**Background**

Network operators add 10 Gb/s links over existing fibre pairs by giving each link its own CWDM wavelength. They need a hot-pluggable SFP+ optical transceiver module for 80 km of single-mode fibre, fitted and removed by a technician while the switch runs.

**Goals**

- 50,000 a year over all channels.
- Wavelength within ±6.5 nm of its channel, case at 0 to 70 °C.
- Locked, it holds a 90 N pull. Insertion takes at most 18 N, extraction 12.5 N.
- Release by one finger, without tools, at under 10 N, and not while a fibre lead is plugged in.
- Mechanical parts for 5 dollars a set or less.

**Constraints**

- Cage (SFF-8432): 14.0 x 8.95 mm inside, up to 14.1 x 9.1. Behind the stop the module is 13.55 ±0.25 x 8.55 ±0.15 and 47.5 ±0.2 long. Shield contact on all four sides.
- Cage lock: a post within 2.65 x 2.6 mm, 2.5 behind the stop, 0.40 to 0.75 proud; flush or sunk when released.
- In front of the stop, shut and without dust protection: at most 14 mm wide, 10 long and 2.1 below the module's underside.
- Host connector: card edge 9.2 x 1.0 mm, 20 contacts, underside 2.25 above the module's, ending 3.2 inside the rear. The last 10.4 mm is open below, nominally 11.9 wide.
- Fibre: duplex LC (IEC 61754-20), ports 4.65 to 4.75 mm square at 6.25 pitch.
- 3.3 V, 1.5 W at most. Mass at most 25 g.

We align and package optics, populate boards, and age and test modules. Contract shops supply machining, plastic and rubber moulding, extrusion, casting, pressing, wire forming, die cutting, printing and plating.

## Design

**What the cage and the plugs leave over**

All positions run from the cage stop (y, rearward) and the module's underside (z). With only 10 mm allowed in front, the LC ports must run through the stop: they start at y -9 and end at 3.3. The lock post starts at y 2.55, under their inner ends. Behind the stop, the release mechanism therefore gets only the strip between the ports' floor, at z 2.15, and the underside.

The load cases are:
- 90 N on the post;
- about 5 N from each LC plug's spring on its receptacle;
- the shield springs, squeezed at every insertion;
- up to 1.5 W to lose through the case.

**One casting and a thin skin**

| Choice | Taken | Rejected, and why |
|---|---|---|
| Housing | One casting, open below, with a 0.15 sheet cover | Two castings: a 0.6 floor leaves 1.65 under the board, against 2.05, and adds a die and screws. All sheet: it cannot form the ports and their catch shoulders |
| Casting metal | Zinc | Aluminium is lighter, but wants walls near 1 mm; beside the bay there is 0.65 |
| Release | Rocker | Sliding wedge: 0.8 of lift on a 20° ramp takes a 2.2 stroke; the rocker needs 0.7 from its cam |
| Shield springs | Separate 0.05 collar | Fingers cut in the 0.15 cover: three times the strain at the same bend |
| Optics | Sheet retainer | Glue: curing time, and no rework |
| Laser | Cooled, with modulator | Uncooled: 0.1 nm/K x 70 K = 7 nm of a 13 nm window, and its chirp is too great for 80 km |

The cover's side walls snap over four lugs, so it needs no screws. They are folded 3° past square and spring about 0.5 mm going on. The strain is 3 x 0.15 x 0.5 / (2 x 5.8²) = 0.33 %, so the strip must be half hard; annealed 304 would take a set. The cover lies 0.05 inside the body's outline, which is room for a label.

**Getting the post out of the cage's hole**

A bail folds over the nose and swings 90° down. Its bar has to pass in front of the ports, so a fitted lead stops it partway. Two cams folded in from its arms press on the latch's front shoe. The latch rocks 7.9° on trunnions at y -3.3, and the post goes from 0.5 proud to 0.3 sunk. A small rest on the body stands through a window in the latch and keeps the cage's tab from following the post.

The arm thins from 1.1 to 0.7 and then 0.5, because its rear rises most; a constant 1.1 would hit the channel's roof at z 1.52.

The 90 N pull acts above the trunnion axis, so it turns the post deeper into the hole. The weakest section is at the window's rear, 4.3 x 0.81. With the load at mid-post, stress is 90/3.49 + 90 x 0.66/0.47 = about 150 MPa; with the load at the post's tip it is 200. Common die-casting zinc yields little above that, so the latch is ZA-8, at about 290 MPa. Each trunnion sees 45 x 0.625/0.216 = 130 MPa.

The return spring has 0.2 wire, 1.4 outside diameter and 11 active coils. Its rate is 73,000 x 0.0016 / (8 x 1.73 x 11) = 0.77 N/mm, which gives 0.8 N locked and 1.6 N released. That is hardly felt at the bail, where the opening force comes from the detent: a dimple in the bar overlaps a ridge on the nose by 0.2.

**Touching the cage on four sides**

The collar has 22 fingers: eight above, five on each side and four below, where the latch's channel takes the middle. Free, it spans 14.40 x 9.25. Each finger rises at 22° for insertion and falls at 17° for extraction, and its tip comes back to the neck, so nothing can snag. The band's ends hook into the latch's channel.

**Optics, board and heat**

Each receptacle has a groove between two flanges. A fork on the retainer drops into both grooves and bears on three ribs of the body. A conductive gasket between bulkhead and flanges, squeezed from 0.8 to 0.6, seals the bores and keeps the stack closed, so the flexes carry no plug load.

The board and optics are one soldered unit. The bores are 0.45 taller than round, so the unit slides in low and then rises squarely onto its thermal pads and the board's locating keys, without wiping the pads.

Laser and driver chip each press a 4 x 4 pad against the roof. At 0.8 thick and 3 W/mK a pad has 0.0008/(3 x 0.000016) = 17 K/W, so 0.6 W costs 10 K.

**Pieces and processes at 50,000 a year**

| Piece | Material | Process | What it asks |
|---|---|---|---|
| Body | Zinc, nickel plated | Die casting with slides; drilled, tapped | 0.6 to 1° draft on the inner walls, 0.15° in the ports |
| Latch | Zinc ZA-8, nickel plated | Die casting | One stepped parting |
| Cover | Stainless 304, half hard, 0.15 | Progressive die | Windows clear of bends |
| Bail | Stainless 304, half hard, 0.38 | Progressive die | Cams folded before arms |
| Retainer | Stainless 304, 0.46 | Progressive die | Bend radius one thickness |
| Collar | Stainless spring steel 301, 0.05 | Die, then multi-slide | Wide bends, round slit ends |
| Latch cover | Stainless spring steel 301, 0.3 | Blanked | Flat, round corners |
| Return spring | Stainless spring steel 301 | Coiled | Never solid |
| Dust plug | EPDM | Compression moulded | One pull along the prongs |
| Labels | PET | Die cut | Round corners |
| Gasket, pads | Filled silicone | Die cut | Plain outlines |
| Board | FR4, eight layers | Laminated, reflowed | Bevelled card edge |

Bought: cooled transmitter, avalanche receiver, both with LC receptacles and flexes; driver chip; M1.6 x 4 screw.

**Order of assembly**

1. Spring the bail, partly open, over the two cast pins.
2. Add spring, latch and latch cover; stake the cover's studs and the bail's pins while the body is empty.
3. Stick in gasket and pads.
4. Slide in the soldered board and optics, and raise them.
5. Press in the retainer and drive the screw.
6. Hook on the collar, then snap on the cover.
7. Tune, test and age; add labels and dust plug.

**Check against the brief**

| Target | Verdict |
|---|---|
| Section and length | Met: 13.55 x 8.55, 47.5, each in the middle of its limits |
| In front of the stop | Length and depth met: 9.0 of 10, 1.85 of 2.1. Width not shown: 13.98 of 14 over the bail's staked pins, and casting and staking scatter more than 0.02. The heads must get flatter, or the staking tool must set the width over both |
| Post | Met: 0.50 proud, 0.3 sunk, starting at 2.55, within the outline from 2.5. It is cast at 2.60 x 2.55, which plating takes to 2.61 x 2.56; cast at the full 2.65 x 2.60, it would end 0.01 over the outline |
| 90 N | To be tested: hand sums pass at room temperature, with 200 of 290 MPa in the latch, but they leave out the notch at the window's corners, where the stress has to be worked out, and zinc weakens when warm, so the pull test is at 70 °C |
| Insertion, extraction | To be tested against 18 and 12.5 N, once the taller fingers' force is worked out |
| Release under 10 N, lead interlock | Both to be tested: the bail moves part of its way, and starts to sink the post, before it meets the lead. How far it has sunk by then has to be worked out from the plug's outline; if it no longer locks, the cams must act later |
| Shield contact | Met while the springs centre the module: 0.30 and 0.15 squeeze in the largest cage. Missed if it is pushed hard against one wall there: the far gap is 0.55, the fingers stand at most 0.43 proud. They must stand 0.55 proud on every side, and the casting's tolerance more; the length that this takes without a set has to be worked out, with the room it leaves the collar's band and hooks, and insertion will get stiffer |
| Card edge, connector opening | Sizes met: 9.2 x 1.0, 2.25 up, 3.2 inside; opening 10.4 long, 12.02 at the foot, 11.88 at its roof. The 20 contacts, staggered for hot plugging, are not in the model yet |
| LC ports | Met as drawn: cast at 4.68 inside and 4.74 at the mouth, they are 4.67 and 4.73 after 6 µm of plating. Cast 0.02 wider, the mouth would miss at 4.752. The inner end guides the plug. Only 0.02 is left to either limit, no more than a zinc casting scatters, so the first plated ports must be gauged |
| Wavelength, 80 km | To be tested, with the case at 0 and 70 °C and the cooler capped |
| 1.5 W | To be tested, no margin: laser 0.6, chip 0.5, receiver 0.1, the rest 0.3. Firmware caps the cooler's power, so that the laser keeps to its 0.6 |
| 25 g | Estimated 20 g; to be weighed |
| 5 dollars | Not costed; quotes for all pieces are needed. One-piece housing, cast pins, snap joints and one screw serve it |

The model does not yet have the taller shield fingers and the card's contacts that this table calls for.

Weak spots, still open:
- The four lower fingers press lightly in the widest cage, estimated under 4 N, until they too are taller.
- Until they are lengthened, the side fingers work at their elastic limit; a hard sideways push sets them.
- The shield is open round the card where it leaves the bay; if measured emission is too high, it needs a gasket there.
- The wall beside the connector opening is 0.57 at its foot; the caster must confirm that it fills.
- The pin heads leave 0.02 to the 14 mm limit, so staking height needs control.
- The bail dips to 2.35 below the underside as it swings. The 2.1 limit is for the shut bail; the buyer must say if the switch leaves room.
- Half-hard temper and ZA-8 must be written on the orders.

design.py (build123d, millimetres) builds the pieces and their assembly, and ends with product, the parts list, where each made piece names the folder of its shop programs. Its other words: bodies: what moves as one, the first standing still; joins: how the copies of a body hold; joints: a tree, each at 0 in the pose drawn; after: joints that move first; holds_by: the pair that keeps a setting, or hand, or load; loose: taken away before the rest moves; flexible: thin and springy; stops: copies that meet at the end of a range; followers: pushed along until they touch; springs: their two ends; order: each copy with the way it comes from, and how far; show: about six seconds of the product at work; stands: false if it is held, hung or bolted down; mounted: what a wall, door or bench holds; set: formed after fitting; part_of: the larger machine; yearly: how many are made in a year; spec: the ratings, loads, sizes and flows of such a product; turn: leaves its place by turning; tools: tool points with their payload.

FILE: design.py
"""CWDM SFP+ optical transceiver: cast body, sheet cover and collar, bail latch, duplex LC ports."""
from math import cos, radians, tan

from build123d import *

# Module sizes: x from the middle, y from the cage stop toward the rear, z from the underside.

# Body, SFF-8432
WIDTH, HEIGHT, LENGTH = 13.55, 8.55, 47.5
EDGE_R, CORNER_R, DRAFT = 0.25, 0.3, 1
TAIL_TOP, TAIL_RAMP, TAIL_FOOT, TAIL_HEEL = 7.6, 3, 2.4, 1.2
NOSE_W, NOSE_FRONT, NOSE_DROP, NOSE_HEEL = 13.7, -9, 1.85, 0.9
NOSE_RIDGE = [(0, HEIGHT), (-4.5, 9.9), (-6.55, 10), (-6.7, 8.4), (-8, 7.9), (NOSE_FRONT, 7.3)]
BAY_W, BAY_FRONT, ROOF, REAR_WALL = 11.85, 6.1, 7.6, 0.9
OPENING_Y, OPENING_W, OPENING_ROOF, CLOSE_DRAFT = 37.1, 12.02, 6.8, 0.6  # 11.9 clear for the host's connector
BOSS_D, SCREW_Y, THREAD_D, THREAD_DEPTH = 3.3, 34.6, 1.6, 3.6
LEDGE_W, LEDGE_L, LEDGE_YS = 0.7, 3, (22.5, SCREW_Y + 0.4)
RIB_L, RIB_LEAD, RIB_FOOT, SIDE_RIB_W, MID_RIB_W = 1, 0.3, 1.4, 1.05, 1.5

# Duplex LC ports, IEC 61754-20
PORT, PORT_PITCH, PORT_DRAFT, AXIS_Z = 4.67, 6.25, 0.15, 4.5
KEY_W, EAR_W, LEVER_W = 3.4, 4.55, 2.5
EAR_Z, KEY_Z, CATCH_Z, WINDOW_Y = 7.5, 7.8, 8.5, -0.9
CATCH_Y = -5.4
PORT_END, STUB_Y, BORE_D = CATCH_Y + 8.7, CATCH_Y + 9.9, 2.95
DROP, SLIDE = 0.45, 6.3  # optics and board slide in this low, and then close squarely on their thermal pads
PORTS = (-PORT_PITCH / 2, PORT_PITCH / 2)

# Cover
COVER_T, COVER_FRONT, COVER_REAR, COVER_TOP, RECESS = 0.15, 6.3, 39.8, 7.1, 0.2
COVER_W, COVER_Z = WIDTH - 2 * (RECESS - COVER_T), RECESS - COVER_T  # sunk by the thickness of a label
LUGS, SLOT_L, SLOT_H, NOTCH_H = ((8.3, 5.75), (37.3, 5.1)), 2.1, 1.5, 0.7  # each lug: y, z
LUG_WEDGE, LUG_ROOM, TOE_IN = 0.03, 0.07, 3  # the walls spring in over the lugs' sloping tops, with room to snap
LIP_W, LIP_H, LIP_ROOT = 11, 1.95, OPENING_Y - 0.7  # narrows the gap under the card
LAP_W, LAP_FRONT = 12.2, 5.55  # laps the bulkhead and the collar's ends
GAP = 0.1

# EMI collar
COLLAR_T, COLLAR_R, COLLAR_REAR, SLIT, SLIT_Y = 0.05, 0.4, 6.2, 0.35, 3.6
NECK_STEP, NECK_R = 0.1, 0.15
NECK_FOOT = RECESS + COLLAR_T  # sunk so far that the body meets the cage before the lower fingers yield
NECK_W, NECK_H = WIDTH - 2 * NECK_STEP, HEIGHT - NECK_STEP - NECK_FOOT
COLLAR_W, COLLAR_H, COLLAR_Z = NECK_W + 2 * COLLAR_T, NECK_H + 2 * COLLAR_T, NECK_FOOT + NECK_H / 2
FINGER_ROOT, FINGER_RISE, FINGER_FALL, FINGER_R = 3.5, 22, 17, 1
FINGER_UP, FINGER_DOWN = 0.87, 1.45  # straight lengths before and after the crest
TOP_FINGERS, TOP_PITCH, SIDE_FINGERS, SIDE_PITCH = 8, 1.6, 5, 1.52
UNDER_FINGERS, HOOK_H, HOOK_END = 2, 1, 5.3

# Bail, about its pivot, with z through the middle of the bar
PIVOT_Y, PIVOT_Z, PIN_D, EYE_D, KNUCKLE_R = -7.4, -0.6, 1.25, 1.35, 1.1
BAIL_W, BAIL_T, BAIL_LEAN, BAIL_H, BAR_L, SWING = 13.6, 0.38, 10, 11.05, 3, 90
PIN_HEAD_D, PIN_HEAD_H, PIN_HEAD_X = 1.75, 0.15, BAIL_W / 2 + 0.04  # staked over the eyes
TAB_W, TAB_ANGLE, TAB_L = 2.3, 35, 1.2
ARROW_W, ARROW_L = 2.5, 1.5
DIMPLE_D, DIMPLE_H, DETENT, RIDGE_R, RIDGE_AHEAD = 0.4, 0.3, 0.2, 0.3, 0.62
CAM_X, CAM_BACK, CAM_LOW, CAM_Y, CAM_Z, CAM_R = 3.6, 2, -0.9, -0.5, 0.15, 0.2  # a cam folded in from each arm
HEEL_X, HEEL_Z = 5.4, 0.55  # a step at the root of each cam stops the open bail
CAM_ROOT, CAM_POCKET = CAM_BACK - 2 * BAIL_T, -5.2
CAM = [(CAM_ROOT - 0.1, CAM_LOW), (0.25, -0.14), (CAM_Y - CAM_R, CAM_Z - CAM_R + 0.02), (CAM_Y - CAM_R, CAM_Z + CAM_R)]
ARM = [(-BAR_L / 2, BAIL_H - 1), (-3, 7.9), (-1.5, -0.9), (-1, -1.4), (0.9, -1.05), (CAM_ROOT, CAM_LOW),
       (CAM_ROOT, HEEL_Z), (BAR_L / 2, BAIL_H - 1)]
CHEEK_W = BAIL_W - 2 * BAIL_T - 0.2
KNUCKLE_X = CAM_X + 1  # room for the cams while the arms are spread over the pins

# Latch, its spring and its cover
ROCK_Y, ROCK_Z, TRUNNION_D, TRUNNION_L, TILT = -3.3, -0.65, 1.3, 7.6, 8.2
LATCH_W, LATCH_FRONT, LATCH_END, SILL_Z = 5.5, -8.7, 5.1, 0.2
SHOE_SLOPE, SHOE_SOLE = 20, [(LATCH_FRONT, -1.12), (-7.35, -1.3)]  # tilted, the sole is level with the nose's underside
ROOT_T, ARM_T, LATCH_T, SEAT_W = 1.1, 0.7, 0.5, 1.8  # the arm thins from the stop to the post, and on to the spring's seat
POST_Y, POST_W, POST_TIP, POST_H, POST_FLAT = 2.55, 2.6, 0.8, 0.5, 1.2  # SFF-8432 latch post, 0.4 to 0.75 high, with room for plating
CHANNEL_W, CHANNEL_ROOF, CHANNEL_END = 5.9, 1.52, 5.45
CHANNEL_RISE = [(PORT_END + 0.3, 1.58), (PORT_END + 1, 1.9), (CHANNEL_END, 1.9)]  # higher behind the ports' floor
REST_W, REST_FRONT, REST_REAR, REST_RAMP, WINDOW_L = 0.9, 0.2, 1.3, 0.3, 1.7  # holds the cage's tab down while the post sinks
SPRING_Y, SPRING_D, SPRING_WIRE, SPRING_L, SPRING_FREE, PILOT_H = 4.4, 1.4, 0.2, 4.4, 5.4, 0.4
KEEPER_W, KEEPER_L, KEEPER_T, KEEPER_R, KEEPER_Z = 12, 2.8, 0.3, 0.5, ROCK_Z - TRUNNION_D / 2
STUD_X, STUD_D, STUD_HOLE, HEAD_D, HEAD_H = 4.7, 1.4, 1.45, 1.95, 0.25

# Dust plug and labels
GRIP_W, GRIP_H, GRIP_L, GRIP_R = 13.2, 7.2, 4.2, 0.45
PRONG, PRONG_L, SOCKET_L = 4.6, 11.5, 6
BEAD_SPAN, BEAD_R, BEAD_L = 5.05, 0.4, 4
LABEL_T, LABEL_R, LABEL_Y, LABEL_Z = 0.05, 0.5, 22.6, 3.65
SERIAL_LABEL = (19.6, 4.7)
RATING_LABEL, RATING_Y = (19, 10), 25
EMBOSS_L, EMBOSS_W, EMBOSS_H = RATING_LABEL[0] + 0.4, RATING_LABEL[1] + 0.4, 0.1  # its recess in the cover

# Card edge, SFF-8431
BOARD_T, BOARD_Z, BOARD_W, BOARD_FRONT, BOARD_HOLE = 1, 2.25, 11.6, 16.3, 1.8
TONGUE_W, CARD_EDGE, BEVEL, BOARD_R = 9.2, LENGTH - 3.2, 0.3, 0.5
BOARD_TOP = BOARD_Z + BOARD_T
NOTCH_D, KEY_D, KEY_H = 1.2, 1.12, DROP - 0.05  # a notch in each edge of the board takes a key of the body
CHIP, CHIP_H, CHIP_Y = 4, 0.9, 24.4
PAD, PAD_T, PAD_R, PAD_SEAT, PAD_GAP = 4, 1, 0.5, 0.3, 0.5
GASKET_W, GASKET_H, GASKET_T, GASKET_R, GASKET_SQUEEZE = 11.4, 5.6, 0.8, 0.5, 0.2
GASKET_Y = BAY_FRONT + AXIS_Z * tan(radians(DRAFT))
BARREL_D, FERRULE_D, BARREL_TIP, FLANGE_D, FLANGE_T = 2.9, 1.25, STUB_Y - 4, 4.4, 0.5
FLANGE_Y = GASKET_Y + GASKET_T - GASKET_SQUEEZE
NECK_D, CAN_Y, CAN_END, CAN_D = 3.6, 9, 14.6, 5.2
FORK_Y, FORK_T, FORK_W, FORK_TOP, FORK_R = FLANGE_Y + FLANGE_T, 0.46, 11.5, 6, 0.4
CRADLE_Y, CRADLE_GAP, CRADLE_TOP = CAN_END - 0.4, 3.4, AXIS_Z - CAN_D / 2  # a lip of the retainer under each can
FLEX_W, FLEX_T, FLEX_R, FLEX_LAP = 4.4, 0.1, 0.9, 2
PAD_PLACES = ((0, CHIP_Y, BOARD_TOP + CHIP_H), (PORTS[0], (CAN_Y + CAN_END) / 2, AXIS_Z + CAN_D / 2))

LOW = (Align.CENTER, Align.CENTER, Align.MIN)
HIGH = (Align.CENTER, Align.CENTER, Align.MAX)
REARWARD = (Align.CENTER, Align.MIN)
BAIL_FRAME = Location((0, PIVOT_Y, PIVOT_Z), (-BAIL_LEAN, 0, 0))


def across(y):
    """The cross section at y; extruding from it runs toward the nose."""
    return Plane.XZ.offset(-y)


def make_port_cores():
    """Both LC ports: the plug's square, the key slot, the passage for its ears, the receptacle's oval bore."""
    flare = 2 * (PORT_END - NOSE_FRONT) * tan(radians(PORT_DRAFT)) + 0.01  # full size at the inner end, after plating
    with BuildPart() as cores:
        for w, low, high, end in ((PORT + flare, AXIS_Z - (PORT + flare) / 2, AXIS_Z + (PORT + flare) / 2, PORT_END),
                                  (KEY_W + flare, AXIS_Z, KEY_Z, PORT_END), (EAR_W + flare, EAR_Z, CATCH_Z, CATCH_Y)):
            with BuildSketch(across(NOSE_FRONT)):
                with Locations(*[(x, (low + high) / 2) for x in PORTS]):
                    Rectangle(w, high - low)
            extrude(amount=NOSE_FRONT - end, taper=PORT_DRAFT)
        with BuildSketch(across(PORT_END)):
            with Locations(*[(x, AXIS_Z - DROP / 2) for x in PORTS]):
                SlotCenterToCenter(DROP, BORE_D, rotation=90)
        extrude(amount=PORT_END - GASKET_Y - 0.05)
    return cores.part


def on_bail(y, z, swing=0):
    """Where a point of the bail lies in the module's side view."""
    point = (BAIL_FRAME * Rot(swing, 0, 0) * Pos(0, y, z)).position
    return point.Y, point.Z


def make_nose(staked):
    seat = BAIL_H - BAIL_T - DIMPLE_H - GAP
    stop = [on_bail(y, HEEL_Z + 0.04, SWING) for y in (KNUCKLE_R - 0.2, CAM_BACK + 0.2)]  # stops the open bail
    with BuildPart() as nose:
        with BuildSketch(Plane.YZ):
            Polygon(*NOSE_RIDGE, (NOSE_FRONT, SILL_Z), (stop[0][0], SILL_Z), (stop[1][0], CHANNEL_ROOF), (CAM_POCKET, CHANNEL_ROOF),
                    (CAM_POCKET + 0.1, -NOSE_DROP), (-NOSE_HEEL, -NOSE_DROP), (0, NOSE_HEEL - NOSE_DROP), align=None)
        extrude(amount=NOSE_W / 2, both=True)
        fillet(nose.edges().filter_by(lambda e: e.center().Z > HEIGHT and e.center().Y > NOSE_RIDGE[1][0] + 1), EDGE_R)
        # recess for the bail; its rear wall stops the shut bail
        with BuildSketch(Plane(BAIL_FRAME * Plane.XZ.location).offset(-BAR_L / 2 - 0.02)):
            Rectangle(2 * NOSE_W, 3 * BAIL_H)
            Rectangle(CHEEK_W, 2 * seat, mode=Mode.SUBTRACT)
        extrude(amount=-NOSE_FRONT, mode=Mode.SUBTRACT)
        # knuckles and pins for the bail
        with BuildSketch(Plane.YZ.offset(-CHEEK_W / 2), Plane.YZ.offset(KNUCKLE_X)):
            with Locations((PIVOT_Y, PIVOT_Z)):
                Circle(KNUCKLE_R)
            Polygon((NOSE_FRONT, SILL_Z), (NOSE_FRONT, PIVOT_Z), (NOSE_FRONT + 0.7, PIVOT_Z - KNUCKLE_R), (PIVOT_Y, PIVOT_Z - KNUCKLE_R),
                    (PIVOT_Y, PIVOT_Z + KNUCKLE_R), (NOSE_FRONT, PIVOT_Z + KNUCKLE_R), align=None)
        extrude(amount=CHEEK_W / 2 - KNUCKLE_X, dir=(1, 0, 0))
        reach = PIN_HEAD_X + (0 if staked else PIN_HEAD_H * (PIN_HEAD_D / PIN_D) ** 2)
        for side in (-1, 1):
            with Locations(Location((side * reach, PIVOT_Y, PIVOT_Z), (0, side * 90, 0))):
                Cylinder(PIN_D / 2, reach - KNUCKLE_X, align=HIGH)
                if staked:
                    Cylinder(PIN_HEAD_D / 2, PIN_HEAD_H, align=LOW)
        # detent ridge on the middle wall
        with Locations(BAIL_FRAME * Pos(0, -RIDGE_AHEAD, seat + GAP + DETENT - RIDGE_R)):
            Cylinder(RIDGE_R, PORT_PITCH - EAR_W - 0.2, rotation=(0, 90, 0))
        # windows for the plugs' ears, and slots for their levers
        for w, front in ((EAR_W, CATCH_Y), (LEVER_W, NOSE_FRONT)):
            with Locations(*[(x, front, EAR_Z) for x in PORTS]):
                Box(w, WINDOW_Y - front, 3, align=(Align.CENTER, Align.MIN, Align.MIN), mode=Mode.SUBTRACT)
        # seats of the latch cover and of the trunnions
        with Locations((0, ROCK_Y, KEEPER_Z)):
            Box(KEEPER_W + 0.2, -2 * ROCK_Y, 2, align=HIGH, mode=Mode.SUBTRACT)
            Box(TRUNNION_L + 0.2, TRUNNION_D + 0.15, TRUNNION_D + 0.15, align=LOW, mode=Mode.SUBTRACT)
    return nose.part


def make_rib(width, depth):
    """Hangs from the roof, with a lead-in on its front face."""
    with BuildPart() as rib:
        with BuildSketch():
            Rectangle(width, RIB_L, align=REARWARD)
        extrude(amount=-depth, taper=CLOSE_DRAFT)
        chamfer(rib.edges().group_by(Axis.Z)[0].sort_by(Axis.Y)[0], RIB_LEAD)
    return rib.part


def make_body(staked=True):
    """Zinc die casting. With staked=False its studs and the bail's pins stand as cast."""
    with BuildPart() as body:
        with BuildSketch(Plane.YZ):
            Polygon((COLLAR_REAR, 0), (LENGTH - TAIL_HEEL, 0), (LENGTH - 0.1, TAIL_FOOT), (LENGTH, TAIL_TOP),
                    (LENGTH - TAIL_RAMP, HEIGHT), (COLLAR_REAR, HEIGHT), align=None)
        extrude(amount=WIDTH / 2, both=True)
        fillet(body.edges().filter_by(lambda e: e.center().Z > TAIL_TOP and abs(e.center().X) > 1), EDGE_R)
        # recess for the cover, a lug for each of its windows, a notch over the front lugs and a key over the rear ones
        with BuildSketch(across(COVER_REAR + GAP)):
            Rectangle(2 * WIDTH, 2 * (COVER_TOP + GAP))
            with Locations((0, RECESS)):
                RectangleRounded(WIDTH - 2 * RECESS, HEIGHT, COVER_T, align=REARWARD, mode=Mode.SUBTRACT)
        extrude(amount=COVER_REAR, mode=Mode.SUBTRACT)
        for y, z in LUGS:
            with BuildSketch(across(y)):
                with Locations((WIDTH / 2 - RECESS, z + SLOT_H / 2 - LUG_ROOM)):
                    Polygon((0, LUG_WEDGE), (0, GAP + LUG_ROOM - SLOT_H), (RECESS, -0.6), (RECESS, -LUG_WEDGE), align=None)
                mirror(about=Plane.YZ)
            extrude(amount=SLOT_L / 2 - 2 * GAP, both=True)
        with Locations(*[(side * WIDTH / 2, LUGS[0][0], COVER_TOP) for side in (-1, 1)]):
            Box(2 * CORNER_R, SLOT_L, 2, align=LOW, mode=Mode.SUBTRACT)
        with Locations((0, LUGS[1][0], COVER_TOP - NOTCH_H + 2 * GAP)):
            Box(WIDTH, SLOT_L - 2 * GAP, NOTCH_H, align=LOW)
        # neck under the collar; between the rows of fingers its squarer corners keep the band from sliding forward
        for rear, radius in ((COLLAR_REAR, COLLAR_R), (SLIT_Y - 0.02, NECK_R)):
            with BuildSketch(across(rear)):
                with Locations((0, COLLAR_Z)):
                    RectangleRounded(NECK_W, NECK_H, radius)
            extrude(amount=rear)
        with Locations((0, (CHANNEL_END + COLLAR_REAR) / 2, RECESS)):  # land for the cover's lap
            Box(CHANNEL_W + 2 * COLLAR_R, COLLAR_REAR - CHANNEL_END, COLLAR_T, align=LOW)
        add(make_nose(staked))
        # bay for optics and board, and opening for the host's connector
        for width, front, rear, roof, draft in ((BAY_W, BAY_FRONT, OPENING_Y - REAR_WALL, ROOF, DRAFT),
                                                (OPENING_W, OPENING_Y, LENGTH + 1, OPENING_ROOF, CLOSE_DRAFT),
                                                (BAY_W, SCREW_Y, LENGTH, BOARD_TOP + 0.5, DRAFT)):
            with BuildSketch():
                with Locations((0, front)):
                    Rectangle(width, rear - front, align=REARWARD)
            extrude(amount=roof, taper=draft, mode=Mode.SUBTRACT)
        fillet(body.edges().filter_by(Axis.Y).filter_by(lambda e: round(e.center().Z, 2) in (ROOF, OPENING_ROOF)), CORNER_R)
        # screw boss, ledges and keys for the board, pedestal over the chip
        with BuildSketch(Plane.XY.offset(BOARD_TOP)):
            with Locations((0, SCREW_Y)):
                Circle(BOSS_D / 2)
            with Locations(*[(side * (BAY_W - LEDGE_W) / 2, y) for side in (-1, 1) for y in LEDGE_YS]):
                Rectangle(LEDGE_W, LEDGE_L)
        extrude(amount=ROOF - BOARD_TOP, taper=-DRAFT)
        with Locations(*[(side * BOARD_W / 2, SCREW_Y, BOARD_TOP) for side in (-1, 1)]):
            Cone(KEY_D / 2 - 0.02, KEY_D / 2, KEY_H, align=HIGH)
        pedestal = BOARD_TOP + CHIP_H + PAD_GAP
        with BuildSketch(Plane.XY.offset(pedestal)):
            with Locations((0, CHIP_Y)):
                RectangleRounded(PAD + 1.6, PAD + 1.6, 0.8)
        extrude(amount=ROOF - pedestal, taper=-2 * DRAFT)
        # three ribs that the retainer bears on
        for x, width, foot in ((-BAY_W / 2, SIDE_RIB_W, RIB_FOOT), (0, MID_RIB_W, BOARD_TOP), (BAY_W / 2, SIDE_RIB_W, RIB_FOOT)):
            with Locations((x, FORK_Y + FORK_T - (ROOF - FORK_TOP) * tan(radians(CLOSE_DRAFT)), ROOF)):
                add(make_rib(width, ROOF - foot))
        with Locations(*PAD_PLACES):  # a seat for each thermal pad
            Box(PAD + 0.2, PAD + 0.2, PAD_GAP + PAD_SEAT, align=LOW, mode=Mode.SUBTRACT)
        with Locations((0, SCREW_Y, BOARD_TOP)):
            Cylinder(THREAD_D / 2, THREAD_DEPTH, align=LOW, mode=Mode.SUBTRACT)
        add(make_port_cores(), mode=Mode.SUBTRACT)
        # channel for the latch, with chamfered rims for the collar's hooks, and the spring's pocket
        with BuildSketch(Plane.YZ):
            Polygon((CAM_POCKET, -NOSE_DROP), (CAM_POCKET, CHANNEL_ROOF), *CHANNEL_RISE, (CHANNEL_END, -NOSE_DROP), align=None)
        extrude(amount=CHANNEL_W / 2, both=True, mode=Mode.SUBTRACT)
        with BuildSketch(across(CHANNEL_END)):
            with Locations((0, NECK_FOOT)):
                Trapezoid(CHANNEL_W + 2 * COLLAR_R, COLLAR_R, 45, align=REARWARD)
        extrude(amount=CHANNEL_END, mode=Mode.SUBTRACT)
        with Locations((0, SPRING_Y, LATCH_T)):
            Cone(SPRING_D / 2 + 0.2, SPRING_D / 2 + 0.05, SPRING_L, align=LOW, mode=Mode.SUBTRACT)
        # rest for the cage's tab, standing through the latch's window
        with BuildSketch(Plane.YZ):
            Polygon((REST_FRONT, 0), (REST_REAR - REST_RAMP, 0), (REST_REAR, REST_RAMP), (REST_REAR, AXIS_Z), (REST_FRONT, AXIS_Z),
                    align=None)
        extrude(amount=REST_W / 2, both=True)
        # studs for the latch cover
        shank = KEEPER_T + (0 if staked else HEAD_H * (HEAD_D / STUD_D) ** 2)
        with Locations(*[(x, ROCK_Y, KEEPER_Z - shank) for x in (-STUD_X, STUD_X)]):
            Cylinder(STUD_D / 2, shank, align=LOW)
            if staked:
                Cylinder(HEAD_D / 2, HEAD_H, align=HIGH)
    return body.part

def make_cover():
    with BuildPart() as cover:
        with BuildSketch(across(COVER_REAR)):
            with Locations((0, COVER_Z)):
                RectangleRounded(COVER_W, 2 * HEIGHT, 2 * COVER_T, align=REARWARD)
            offset(amount=-COVER_T, mode=Mode.SUBTRACT)
            Rectangle(WIDTH, COVER_TOP, align=REARWARD, mode=Mode.INTERSECT)
        extrude(amount=COVER_REAR - COVER_FRONT)
        with BuildSketch(Plane.YZ):
            with Locations(*LUGS, (LUGS[1][0], COVER_TOP - NOTCH_H + SLOT_H / 2)):
                RectangleRounded(SLOT_L, SLOT_H, COVER_T)
            with Locations((LIP_ROOT, COVER_Z)):
                Rectangle(LENGTH, 4 * COVER_T, align=(Align.MIN, Align.MIN))
        extrude(amount=WIDTH, both=True, mode=Mode.SUBTRACT)
        # lip under the card, lap under the bulkhead, embossed seat of the rating label
        floor, lip = COVER_Z + COVER_T / 2, OPENING_Y - COVER_T / 2
        with BuildSketch(Plane.YZ):
            with BuildLine():
                FilletPolyline((LIP_ROOT, floor), (lip, floor), (lip, LIP_H), radius=1.5 * COVER_T)
            trace(line_width=COVER_T)
        extrude(amount=LIP_W / 2, both=True)
        with Locations((0, (LAP_FRONT + COVER_FRONT) / 2, floor)):
            Box(LAP_W, COVER_FRONT - LAP_FRONT, COVER_T)
        for level, mode in ((RECESS, Mode.ADD), (COVER_Z, Mode.SUBTRACT)):
            with BuildSketch(Plane.XY.offset(level + EMBOSS_H)):
                with Locations((0, RATING_Y)):
                    RectangleRounded(EMBOSS_W, EMBOSS_L, LABEL_R)
            extrude(amount=-EMBOSS_H, taper=-45, mode=mode)
    return cover.part


def make_finger(width):
    """One spring finger, running from the band toward -y; z is outward, from the collar's outer face."""
    middle = FINGER_R + COLLAR_T / 2
    with BuildPart() as finger:
        with BuildSketch(Plane.YZ):
            with BuildLine():
                stem = Line((SLIT_Y, -COLLAR_T / 2), (FINGER_ROOT, -COLLAR_T / 2))
                root = JernArc(stem @ 1, stem % 1, middle, -FINGER_RISE)
                up = PolarLine(root @ 1, FINGER_UP, direction=root % 1)
                crest = JernArc(up @ 1, up % 1, middle, FINGER_RISE + FINGER_FALL)
                PolarLine(crest @ 1, FINGER_DOWN, direction=crest % 1)
            trace(line_width=COLLAR_T)
        extrude(amount=width / 2, both=True)
        fillet(finger.faces().sort_by(Axis.Y)[0].edges().sort_by(SortBy.LENGTH)[:2], SLIT / 2)
    return finger.part


def finger_row(count, pitch):
    return [(i - (count - 1) / 2) * pitch for i in range(count)]


TOP_ROW, SIDE_ROW = finger_row(TOP_FINGERS, TOP_PITCH), finger_row(SIDE_FINGERS, SIDE_PITCH)
UNDER_ROW = TOP_ROW[:UNDER_FINGERS] + TOP_ROW[-UNDER_FINGERS:]


def slits(row, pitch):
    return [a + pitch / 2 for a, b in zip(row, row[1:]) if b - a < 1.5 * pitch]


def make_collar():
    """Origin in the middle of the neck, at the stop."""
    x, z, hook = (COLLAR_W - COLLAR_T) / 2, (COLLAR_H - COLLAR_T) / 2, (CHANNEL_W - COLLAR_T) / 2
    faces = ((0, COLLAR_H, TOP_ROW, TOP_PITCH), (90, COLLAR_W, SIDE_ROW, SIDE_PITCH),
             (180, COLLAR_H, UNDER_ROW, TOP_PITCH), (270, COLLAR_W, SIDE_ROW, SIDE_PITCH))
    with BuildPart() as collar:
        with BuildSketch(across(COLLAR_REAR)):
            with BuildLine():
                FilletPolyline((hook, HOOK_H - COLLAR_H / 2), (hook, -z), (x, -z), (x, z), (-x, z), (-x, -z), (-hook, -z),
                               (-hook, HOOK_H - COLLAR_H / 2), radius=COLLAR_R + COLLAR_T / 2)
            trace(line_width=COLLAR_T)
        extrude(amount=COLLAR_REAR - SLIT_Y)
        with Locations((0, HOOK_END, -z)):  # the hooks end with the latch's channel
            Box(CHANNEL_W + 2 * (COLLAR_R + COLLAR_T), COLLAR_REAR, 2 * HOOK_H,
                align=(Align.CENTER, Align.MIN, Align.CENTER), mode=Mode.SUBTRACT)
        for turn, size, row, pitch in faces:
            with Locations(*[Rot(0, turn, 0) * Pos(place, SLIT_Y, size / 2) for place in slits(row, pitch)]):
                Cylinder(SLIT / 2, 4 * COLLAR_T, mode=Mode.SUBTRACT)
            finger = make_finger(pitch - SLIT)
            with Locations(*[Rot(0, turn, 0) * Pos(place, 0, size / 2) for place in row]):
                add(finger)
    return collar.part


def make_bail():
    """Origin on the pivot."""
    x, z = (BAIL_W - BAIL_T) / 2, BAIL_H - BAIL_T / 2
    with BuildPart() as bail:
        with BuildSketch(Plane.XZ):
            with BuildLine():
                FilletPolyline((-x, -2), (-x, z), (x, z), (x, -2), radius=1.5 * BAIL_T)
            trace(line_width=BAIL_T)
        extrude(amount=2 * BAR_L, both=True)
        with BuildSketch(Plane.YZ):
            Polygon(*ARM, (BAR_L / 2, BAIL_H), (-BAR_L / 2, BAIL_H), align=None)
            Circle(EYE_D / 2, mode=Mode.SUBTRACT)
        extrude(amount=NOSE_W, both=True, mode=Mode.INTERSECT)
        # cams
        back = CAM_BACK - BAIL_T / 2
        with BuildSketch(Plane.XY.offset(CAM_LOW)):
            with BuildLine():
                FilletPolyline((x, CAM_ROOT - BAIL_T), (x, back), (CAM_X, back), (CAM_X, -1), radius=1.5 * BAIL_T)
            trace(line_width=BAIL_T)
            mirror(about=Plane.YZ)
        extrude(amount=HEEL_Z - CAM_LOW, dir=(0, 0, 1))
        with BuildSketch(Plane.YZ) as waste:
            Rectangle(2 * BAR_L, BAR_L)
            Polygon(*CAM, (CAM_BACK, CAM_Z + CAM_R), (CAM_BACK, CAM_LOW), align=None, mode=Mode.SUBTRACT)
            fillet(waste.vertices().filter_by(lambda v: abs(v.X - CAM_Y + CAM_R) < 0.01), CAM_R - 0.01)
        extrude(amount=HEEL_X, both=True, mode=Mode.SUBTRACT)
        # nail tab
        with BuildSketch(Plane.YZ):
            with BuildLine():
                bend = JernArc((-BAR_L / 2, z), (-1, 0), 1.5 * BAIL_T, TAB_ANGLE)
            trace(line_width=BAIL_T)
        extrude(amount=TAB_W / 2, both=True)
        end, way = bend @ 1, bend % 1
        with BuildSketch(Plane((0, end.X, end.Y), x_dir=(0, way.X, way.Y), z_dir=(0, way.Y, -way.X))):
            SlotOverall(2 * TAB_L, TAB_W)
            split(bisect_by=Plane.YZ)
        extrude(amount=BAIL_T / 2, both=True)
        with BuildSketch(Plane.XY.offset(BAIL_H)) as arrows:
            for side, at in zip((-1, 1), PORTS):
                with Locations((at, 0)):
                    Polygon(*arrow(side), align=None)
            fillet(arrows.vertices(), BAIL_T / 2)
        extrude(amount=-BAIL_T, mode=Mode.SUBTRACT)
        # detent dimple
        for height, mode in ((BAIL_H - BAIL_T, Mode.ADD), (BAIL_H, Mode.SUBTRACT)):
            with Locations((0, 0, height - DIMPLE_H)):
                Cone(DIMPLE_D / 2, DIMPLE_D / 2 + DIMPLE_H, DIMPLE_H, align=LOW, mode=mode)
    return bail.part


def arrow(way):
    base = -way * 0.45 * ARROW_L
    return [(-way * ARROW_W / 2, base), (way * ARROW_W / 2, base), (0, base + way * ARROW_L)]


def make_latch():
    """A rocker: the shoe in front goes down, the post behind goes up. Origin at the stop."""
    belly = ROCK_Z - 0.25
    cam_y, cam_z = on_bail(CAM_Y, CAM_Z)
    under_cam = cam_z - (CAM_R + 0.02) / cos(radians(SHOE_SLOPE))
    shoe = [(y, under_cam + (cam_y - y) * tan(radians(SHOE_SLOPE))) for y, _ in reversed(SHOE_SOLE)]  # the cams press on this face
    with BuildPart() as latch:
        with BuildSketch():
            Polygon((-POST_W / 2, POST_Y), (POST_W / 2, POST_Y), (POST_TIP / 2, LATCH_END), (-POST_TIP / 2, LATCH_END), align=None)
        extrude(amount=-POST_H)
        with BuildSketch(Plane.YZ):  # lead-in for the cage's tab
            Polygon((POST_Y + POST_FLAT, -POST_H), (LATCH_END, -POST_H), (LATCH_END, 0), align=None)
        extrude(amount=POST_W, both=True, mode=Mode.SUBTRACT)
        with BuildSketch(Plane.YZ):
            Polygon(*SHOE_SOLE, (CAM_POCKET, belly), (-1.3, belly), (-0.2, 0),
                    (LATCH_END, 0), (LATCH_END, LATCH_T), (SPRING_Y - SPRING_D / 2, LATCH_T), (POST_Y, ARM_T), (-0.5, ROOT_T),
                    (CAM_POCKET, SILL_Z), (LATCH_FRONT, SILL_Z), align=None)
        extrude(amount=LATCH_W / 2, both=True)
        with BuildSketch():
            Polygon((LATCH_W / 2, PORT_END), (LATCH_W / 2, LATCH_END), (SEAT_W / 2, LATCH_END), align=None)
            mirror(about=Plane.YZ)
            RectangleRounded(REST_W + 0.3, WINDOW_L, 0.2, align=REARWARD)
        extrude(amount=ROOT_T, mode=Mode.SUBTRACT)
        with BuildSketch(Plane.YZ):
            Polygon(*SHOE_SOLE, *shoe, align=None)
        extrude(amount=KNUCKLE_X - 0.25, both=True)
        with Locations((0, ROCK_Y, ROCK_Z)):
            Cylinder(TRUNNION_D / 2, TRUNNION_L, rotation=(0, 90, 0))
        with Locations((0, SPRING_Y, LATCH_T)):  # pilot for the spring
            Cone(SPRING_D / 2 - SPRING_WIRE - 0.05, SPRING_D / 4, PILOT_H, align=LOW)
    return latch.part


def make_latch_cover():
    with BuildPart() as keeper:
        with BuildSketch():
            RectangleRounded(KEEPER_W, KEEPER_L, KEEPER_R)
            with Locations((-STUD_X, 0), (STUD_X, 0)):
                Circle(STUD_HOLE / 2, mode=Mode.SUBTRACT)
        extrude(amount=KEEPER_T)
    return keeper.part


def make_spring():
    with BuildPart() as spring:
        Cylinder(SPRING_D / 2, SPRING_L, align=LOW)
        Cylinder(SPRING_D / 2 - SPRING_WIRE, SPRING_L, align=LOW, mode=Mode.SUBTRACT)
    return spring.part


def make_retainer():
    """A cradle that lies on the cover: a fork for the grooves of both receptacles, and a lip under each can."""
    fork, floor, lip = FORK_Y + FORK_T / 2, RECESS + FORK_T / 2, CRADLE_Y - FORK_T / 2
    with BuildPart() as cradle:
        with BuildSketch(Plane.YZ):
            with BuildLine():
                FilletPolyline((fork, FORK_TOP), (fork, floor), (lip, floor), (lip, CRADLE_TOP), radius=1.5 * FORK_T)
            trace(line_width=FORK_T)
        extrude(amount=FORK_W / 2, both=True)
        with BuildSketch(across(CAN_Y)):
            with Locations(*[(x, AXIS_Z + (FORK_TOP - BARREL_D) / 2) for x in PORTS]):
                SlotOverall(FORK_TOP, BORE_D, rotation=90)
        extrude(amount=CAN_Y, mode=Mode.SUBTRACT)
        fillet(cradle.edges().filter_by(Axis.Y).group_by(Axis.Z)[-1], FORK_R)
        with Locations((0, CRADLE_Y, 0)):
            Box(CRADLE_GAP, 4 * FORK_T, CRADLE_TOP, align=LOW, mode=Mode.SUBTRACT)
    return cradle.part


def make_gasket():
    """Seals both receptacles to the bulkhead, and holds their flanges back on the retainer. Origin between them."""
    with BuildPart() as gasket:
        with BuildSketch():
            RectangleRounded(GASKET_W, GASKET_H, GASKET_R)
            with Locations(*[(x, -DROP / 2) for x in PORTS]):
                SlotCenterToCenter(DROP, BORE_D, rotation=90, mode=Mode.SUBTRACT)
        extrude(amount=GASKET_T)
    return gasket.part


def make_dust_plug():
    """Origin on the ports' level, on the face that meets the nose."""
    with BuildPart() as plug:
        Box(GRIP_W, GRIP_L, GRIP_H, align=(Align.CENTER, Align.MAX, Align.CENTER))
        fillet(plug.edges().filter_by(lambda e: e.center().Y < -0.1), GRIP_R)
        with BuildSketch(Plane.XZ):
            with Locations(*[(x, 0) for x in PORTS]):
                RectangleRounded(PRONG, PRONG, 0.4)
        extrude(amount=-PRONG_L)
        chamfer(plug.edges().group_by(Axis.Y)[-1], 0.3)
        beads = [x + side * (BEAD_SPAN / 2 - BEAD_R) for x in PORTS for side in (-1, 1)]  # they grip the ports' walls
        with BuildSketch(across(BEAD_L)):
            with Locations(*[(x, 0) for x in beads]):
                Circle(BEAD_R)
        extrude(amount=BEAD_L)
        with Locations(*[(x, BEAD_L, 0) for x in beads]):
            Sphere(BEAD_R, rotation=(-90, 0, 0))
        with BuildSketch(across(PRONG_L)):  # sockets over the receptacles
            with Locations(*[(x, 0) for x in PORTS]):
                Circle(BORE_D / 2)
        extrude(amount=SOCKET_L, mode=Mode.SUBTRACT)
    return plug.part


def die_cut(length, width, radius, thickness):
    with BuildPart() as flat:
        with BuildSketch():
            RectangleRounded(length, width, radius)
        extrude(amount=thickness)
    return flat.part


def make_serial_label():
    return die_cut(*SERIAL_LABEL, LABEL_R, LABEL_T)


def make_rating_label():
    return die_cut(*RATING_LABEL, LABEL_R, LABEL_T)


def make_thermal_pad():
    return die_cut(PAD, PAD, PAD_R, PAD_T)


def make_board():
    """Origin at the stop, level with the board's underside."""
    with BuildPart() as board:
        with BuildSketch() as outline:
            with Locations((0, BOARD_FRONT)):
                Rectangle(BOARD_W, OPENING_Y - BOARD_FRONT, align=REARWARD)
                Rectangle(TONGUE_W, CARD_EDGE - BOARD_FRONT, align=REARWARD)
            fillet(outline.vertices(), BOARD_R)
            with Locations((0, SCREW_Y)):
                Circle(BOARD_HOLE / 2, mode=Mode.SUBTRACT)
                with GridLocations(BOARD_W, 0, 2, 1):
                    Circle(NOTCH_D / 2, mode=Mode.SUBTRACT)
        extrude(amount=BOARD_T)
        with Locations(*[(0, CARD_EDGE, z) for z in (0, BOARD_T)]):  # bevels of the card edge
            Box(BOARD_W, BEVEL * 2 ** 0.5, BEVEL * 2 ** 0.5, rotation=(45, 0, 0), mode=Mode.SUBTRACT)
    return board.part


def make_receptacle():
    """LC receptacle of an optical subassembly, along y; the bore ends on the fibre stub."""
    collar = FORK_Y + FORK_T + 0.1
    with BuildPart() as receptacle:
        for d, front, rear in ((BARREL_D, BARREL_TIP, collar), (FLANGE_D, FLANGE_Y, FORK_Y),
                               (FLANGE_D, collar, collar + FLANGE_T), (NECK_D, collar, CAN_Y)):
            with BuildSketch(across(rear)):
                Circle(d / 2)
            extrude(amount=rear - front)
        with BuildSketch(across(STUB_Y)):
            Circle(FERRULE_D / 2)
        extrude(amount=STUB_Y - BARREL_TIP, mode=Mode.SUBTRACT)
        chamfer(receptacle.edges().group_by(Axis.Y)[0], 0.2)
    return receptacle.part


def make_transmitter():
    with BuildPart() as tosa:
        add(make_receptacle())
        with BuildSketch(across(CAN_END)):
            RectangleRounded(CAN_D, CAN_D, 0.4)
        extrude(amount=CAN_END - CAN_Y)
    return tosa.part


def make_receiver():
    with BuildPart() as rosa:
        add(make_receptacle())
        for d, length in ((CAN_D - 0.5, CAN_END - CAN_Y), (CAN_D, 1.2)):
            with BuildSketch(across(CAN_END)):
                Circle(d / 2)
            extrude(amount=length)
    return rosa.part


def make_flex():
    """Origin on the back of its optical package."""
    y, z = FLEX_T / 2, BOARD_Z - AXIS_Z - FLEX_T / 2
    with BuildPart() as flex:
        with BuildSketch(Plane.YZ):
            with BuildLine():
                FilletPolyline((y, FLEX_LAP), (y, z), (BOARD_FRONT + FLEX_LAP - CAN_END, z), radius=FLEX_R)
            trace(line_width=FLEX_T)
        extrude(amount=FLEX_W / 2, both=True)
    return flex.part


def make_chip():
    with BuildPart() as chip:
        Box(CHIP, CHIP, CHIP_H, align=LOW)
    return chip.part


def make_screw():
    """ISO 7045 M1.6 x 4."""
    with BuildPart() as screw:
        Cylinder(1.6, 1.3, align=LOW)
        fillet(screw.edges().sort_by(Axis.Z)[-1], 0.6)
        Cylinder(THREAD_D / 2, 4, align=HIGH)
        with Locations((0, 0, 1.3)):
            Box(1.6, 0.4, 1.6, mode=Mode.SUBTRACT)
            Box(0.4, 1.6, 1.6, mode=Mode.SUBTRACT)
    return screw.part


def at(x, y, z):
    return [x, y, z + NOSE_DROP]


if __name__ == "__main__":
    flex, pad = make_flex(), make_thermal_pad()
    assembly = Compound(children=[
        Location(at(0, 0, 0)) * make_body(),  # Body-1
        Location(at(0, 0, 0)) * make_cover(),  # Cover-1
        Location(at(0, 0, COLLAR_Z)) * make_collar(),  # EMI collar-1
        Location(at(0, PIVOT_Y, PIVOT_Z), (-BAIL_LEAN, 0, 0)) * make_bail(),  # Bail-1
        Location(at(0, 0, 0)) * make_latch(),  # Latch-1
        Location(at(0, ROCK_Y, KEEPER_Z - KEEPER_T)) * make_latch_cover(),  # Latch cover-1
        Location(at(0, SPRING_Y, LATCH_T)) * make_spring(),  # Return spring-1
        Location(at(0, NOSE_FRONT, AXIS_Z)) * make_dust_plug(),  # Dust plug-1
        Location(at(COVER_W / 2, LABEL_Y, LABEL_Z), (90, 90, 0)) * make_serial_label(),  # Serial label-1
        Location(at(0, RATING_Y, COVER_Z + EMBOSS_H - LABEL_T), (0, 0, 90)) * make_rating_label(),  # Rating label-1
        Location(at(0, 0, BOARD_Z)) * make_board(),  # Circuit board-1
        Location(at(0, SCREW_Y, BOARD_Z), (180, 0, 0)) * make_screw(),  # Board screw-1
        Location(at(0, CHIP_Y, BOARD_TOP)) * make_chip(),  # Transceiver chip-1
        Location(at(PORTS[0], 0, AXIS_Z)) * make_transmitter(),  # Transmitter-1
        Location(at(PORTS[1], 0, AXIS_Z)) * make_receiver(),  # Receiver-1
        *[Location(at(x, CAN_END, AXIS_Z)) * flex for x in PORTS],  # Flex circuit
        Location(at(0, 0, 0)) * make_retainer(),  # Optics retainer-1
        *[Location(at(*place)) * pad for place in PAD_PLACES],  # Thermal pad
        Location(at(0, GASKET_Y + GASKET_T, AXIS_Z), (90 - DRAFT, 0, 0)) * make_gasket(),  # EMI gasket-1
    ])

BELOW, ABOVE = [0, 0, -1], [0, 0, 1]
product = {
    "name": "CWDM SFP+ optical transceiver",
    "yearly": 50000,
    "pieces": {
        "Body": {"folder": "body", "material": "zinc", "finish": "nickel", "set": True},
        # the cover is half-hard strip, so that it springs over its lugs
        "Cover": {"folder": "cover", "material": "stainless steel 304", "finish": "stainless steel", "flexible": True},
        "EMI collar": {"folder": "collar", "material": "stainless spring steel 301", "finish": "stainless steel", "flexible": True},
        # the bail is half-hard strip too
        "Bail": {"folder": "bail", "material": "stainless steel 304", "finish": "stainless steel"},
        # the latch is of the stronger zinc alloy ZA-8
        "Latch": {"folder": "latch", "material": "zinc", "finish": "nickel"},
        "Latch cover": {"folder": "latch_cover", "material": "stainless spring steel 301", "finish": "stainless steel"},
        "Return spring": {"folder": "spring", "material": "stainless spring steel 301", "finish": "stainless steel"},
        "Optics retainer": {"folder": "retainer", "material": "stainless steel 304", "finish": "stainless steel"},
        "Dust plug": {"folder": "dust_plug", "material": "rubber EPDM", "finish": "black rubber"},
        "Serial label": {"folder": "serial_label", "material": "PET", "finish": "white plastic"},
        "Rating label": {"folder": "rating_label", "material": "PET", "finish": "white plastic"},
        # the gasket is filled with nickel-graphite, so that it conducts, and is tacky on the bulkhead's side
        "EMI gasket": {"folder": "gasket", "material": "silicone", "finish": "dark grey rubber"},
        # the pads are ceramic-filled, 3 W/mK, and tacky
        "Thermal pad": {"folder": "thermal_pad", "material": "silicone", "finish": "grey rubber"},
        "Circuit board": {"folder": "board", "material": "FR4", "finish": "green plastic"},
        # the screw has a locking patch on its thread
        "Board screw": {"bought": "ISO7045 M1.6x4"},
        "Transceiver chip": {"bought": "ONET1130EC 10 Gb/s modulator driver and limiting amplifier chip, QFN-32 4 x 4, 2.5 V 0.5 W",
                             "finish": "black plastic", "material": "epoxy", "grams": 0.05},
        "Transmitter": {"bought": "cooled EML TOSA 1610 nm 10 Gb/s 0.6 W, LC receptacle with ferrule stub",
                        "finish": "gold", "material": "stainless steel", "grams": 1.2},
        "Receiver": {"bought": "APD ROSA 10 Gb/s 3.3 V 0.1 W, LC receptacle with ferrule stub",
                     "finish": "stainless steel", "material": "stainless steel", "grams": 0.8},
        # the flex circuits come with the optical packages from their maker
        "Flex circuit": {"bought": "flex circuit, 8 conductors at 0.55", "finish": "#c8781e plastic",
                         "material": "polyimide", "grams": 0.01, "flexible": True},
    },

    "bodies": {"module": ["Body-1"], "latch": ["Latch-1"], "bail": ["Bail-1"], "plug": ["Dust plug-1"]},
    "joins": [
        ["Body-1", "Latch cover-1", "stake"],
        ["Bail-1", "Body-1", "snap"],  # its eyes spring over the pins, and turn freely under their staked heads
        ["Cover-1", "Body-1", "snap"], ["EMI collar-1", "Body-1", "snap"],
        ["Serial label-1", "Cover-1", "glue"], ["Rating label-1", "Cover-1", "glue"],
        ["Transceiver chip-1", "Circuit board-1", "solder"],
        ["Flex circuit-1", "Transmitter-1", "solder"], ["Flex circuit-1", "Circuit board-1", "solder"],
        ["Flex circuit-2", "Receiver-1", "solder"], ["Flex circuit-2", "Circuit board-1", "solder"],
    ],
    "joints": [
        {"name": "plug", "type": "slide", "on": "module", "moves": "plug", "at": at(0, NOSE_FRONT, AXIS_Z), "axis": [0, -1, 0],
         "range": [0, 22], "loose": True, "holds_by": ["Dust plug-1", "Body-1"]},
        {"name": "latch", "type": "hinge", "on": "module", "moves": "latch", "at": at(0, ROCK_Y, ROCK_Z), "axis": [1, 0, 0],
         "range": [0, TILT]},
        {"name": "bail", "type": "hinge", "on": "module", "moves": "bail", "at": at(0, PIVOT_Y, PIVOT_Z), "axis": [1, 0, 0],
         "range": [0, SWING], "after": {"plug": 22}, "holds_by": ["Bail-1", "Body-1"]},
    ],
    "stops": [{"joint": "bail", "at": 0, "between": ["Bail-1", "Body-1"]},
              {"joint": "bail", "at": SWING, "between": ["Bail-1", "Body-1"]}],
    "followers": [{"joint": "latch", "between": ["Latch-1", "Bail-1"], "toward": -1}],
    "springs": [{"copy": "Return spring-1", "from": ["latch", at(0, SPRING_Y, LATCH_T)],
                 "to": ["module", at(0, SPRING_Y, LATCH_T + SPRING_L)]}],
    "order": [
        {"put": ["Body-1"]},
        {"put": ["Bail-1"], "turn": {"at": at(0, PIVOT_Y, PIVOT_Z), "axis": [1, 0, 0], "angle": 35}, "from": BELOW, "travel": 13},
        {"put": ["Return spring-1"], "from": BELOW, "travel": 8},
        {"put": ["Latch-1"], "from": BELOW, "travel": 5},
        {"put": ["Latch cover-1"], "from": BELOW, "travel": 3},
        {"put": ["EMI gasket-1"], "path": [[0, 0.2, 0], [0, 0, -10]]},
        {"put": ["Thermal pad-1", "Thermal pad-2"], "from": BELOW, "travel": 10},
        {"group": "engine", "steps": [
            {"put": ["Circuit board-1"]},
            {"put": ["Transceiver chip-1"], "from": ABOVE, "travel": 5},
            {"put": ["Flex circuit-1", "Flex circuit-2"], "from": BELOW, "travel": 8},
            {"put": ["Transmitter-1", "Receiver-1"], "from": [0, -1, 0], "travel": 5}]},
        {"put": ["@engine"], "path": [[0, 0, -DROP], [0, SLIDE, 0], [0, 0, -12]]},
        {"put": ["Optics retainer-1"], "from": BELOW, "travel": 10},
        {"put": ["Board screw-1"], "from": BELOW, "travel": 10},
        {"put": ["EMI collar-1"], "from": ABOVE, "travel": 12},
        {"put": ["Cover-1"], "from": BELOW, "travel": 10},
        {"put": ["Serial label-1"], "from": [1, 0, 0], "travel": 3},
        {"put": ["Rating label-1"], "from": BELOW, "travel": 3},
        {"put": ["Dust plug-1"], "from": [0, -1, 0], "travel": 14},
    ],
    "show": [{"move": {"plug": 22}, "seconds": 1.2}, {"move": {"bail": SWING}, "seconds": 1.8},
             {"move": {"bail": 0}, "seconds": 1.8}, {"move": {"plug": 0}, "seconds": 1.2}],
    "stands": False,
    "mounted": ["Body-1"],
    "part_of": "network switch",
    "spec": {
        "mates": [["Body-1", "SFP module"], ["Body-1", "LC adapter"]],
        "swap": {"pull": [0, -1, 0], "grip": "Bail-1", "release": "bail", "tools": False},
        "loads": [{"on": "Latch-1", "newtons": 90, "way": [0, 1, 0], "at": at(0, POST_Y, -POST_H / 2)}],
        "work": [{"drive": "bail", "by": "finger", "out": "latch", "travel": 8}],
        "volts": 3.3, "watts": 1.5, "grams": 20,
    },
}
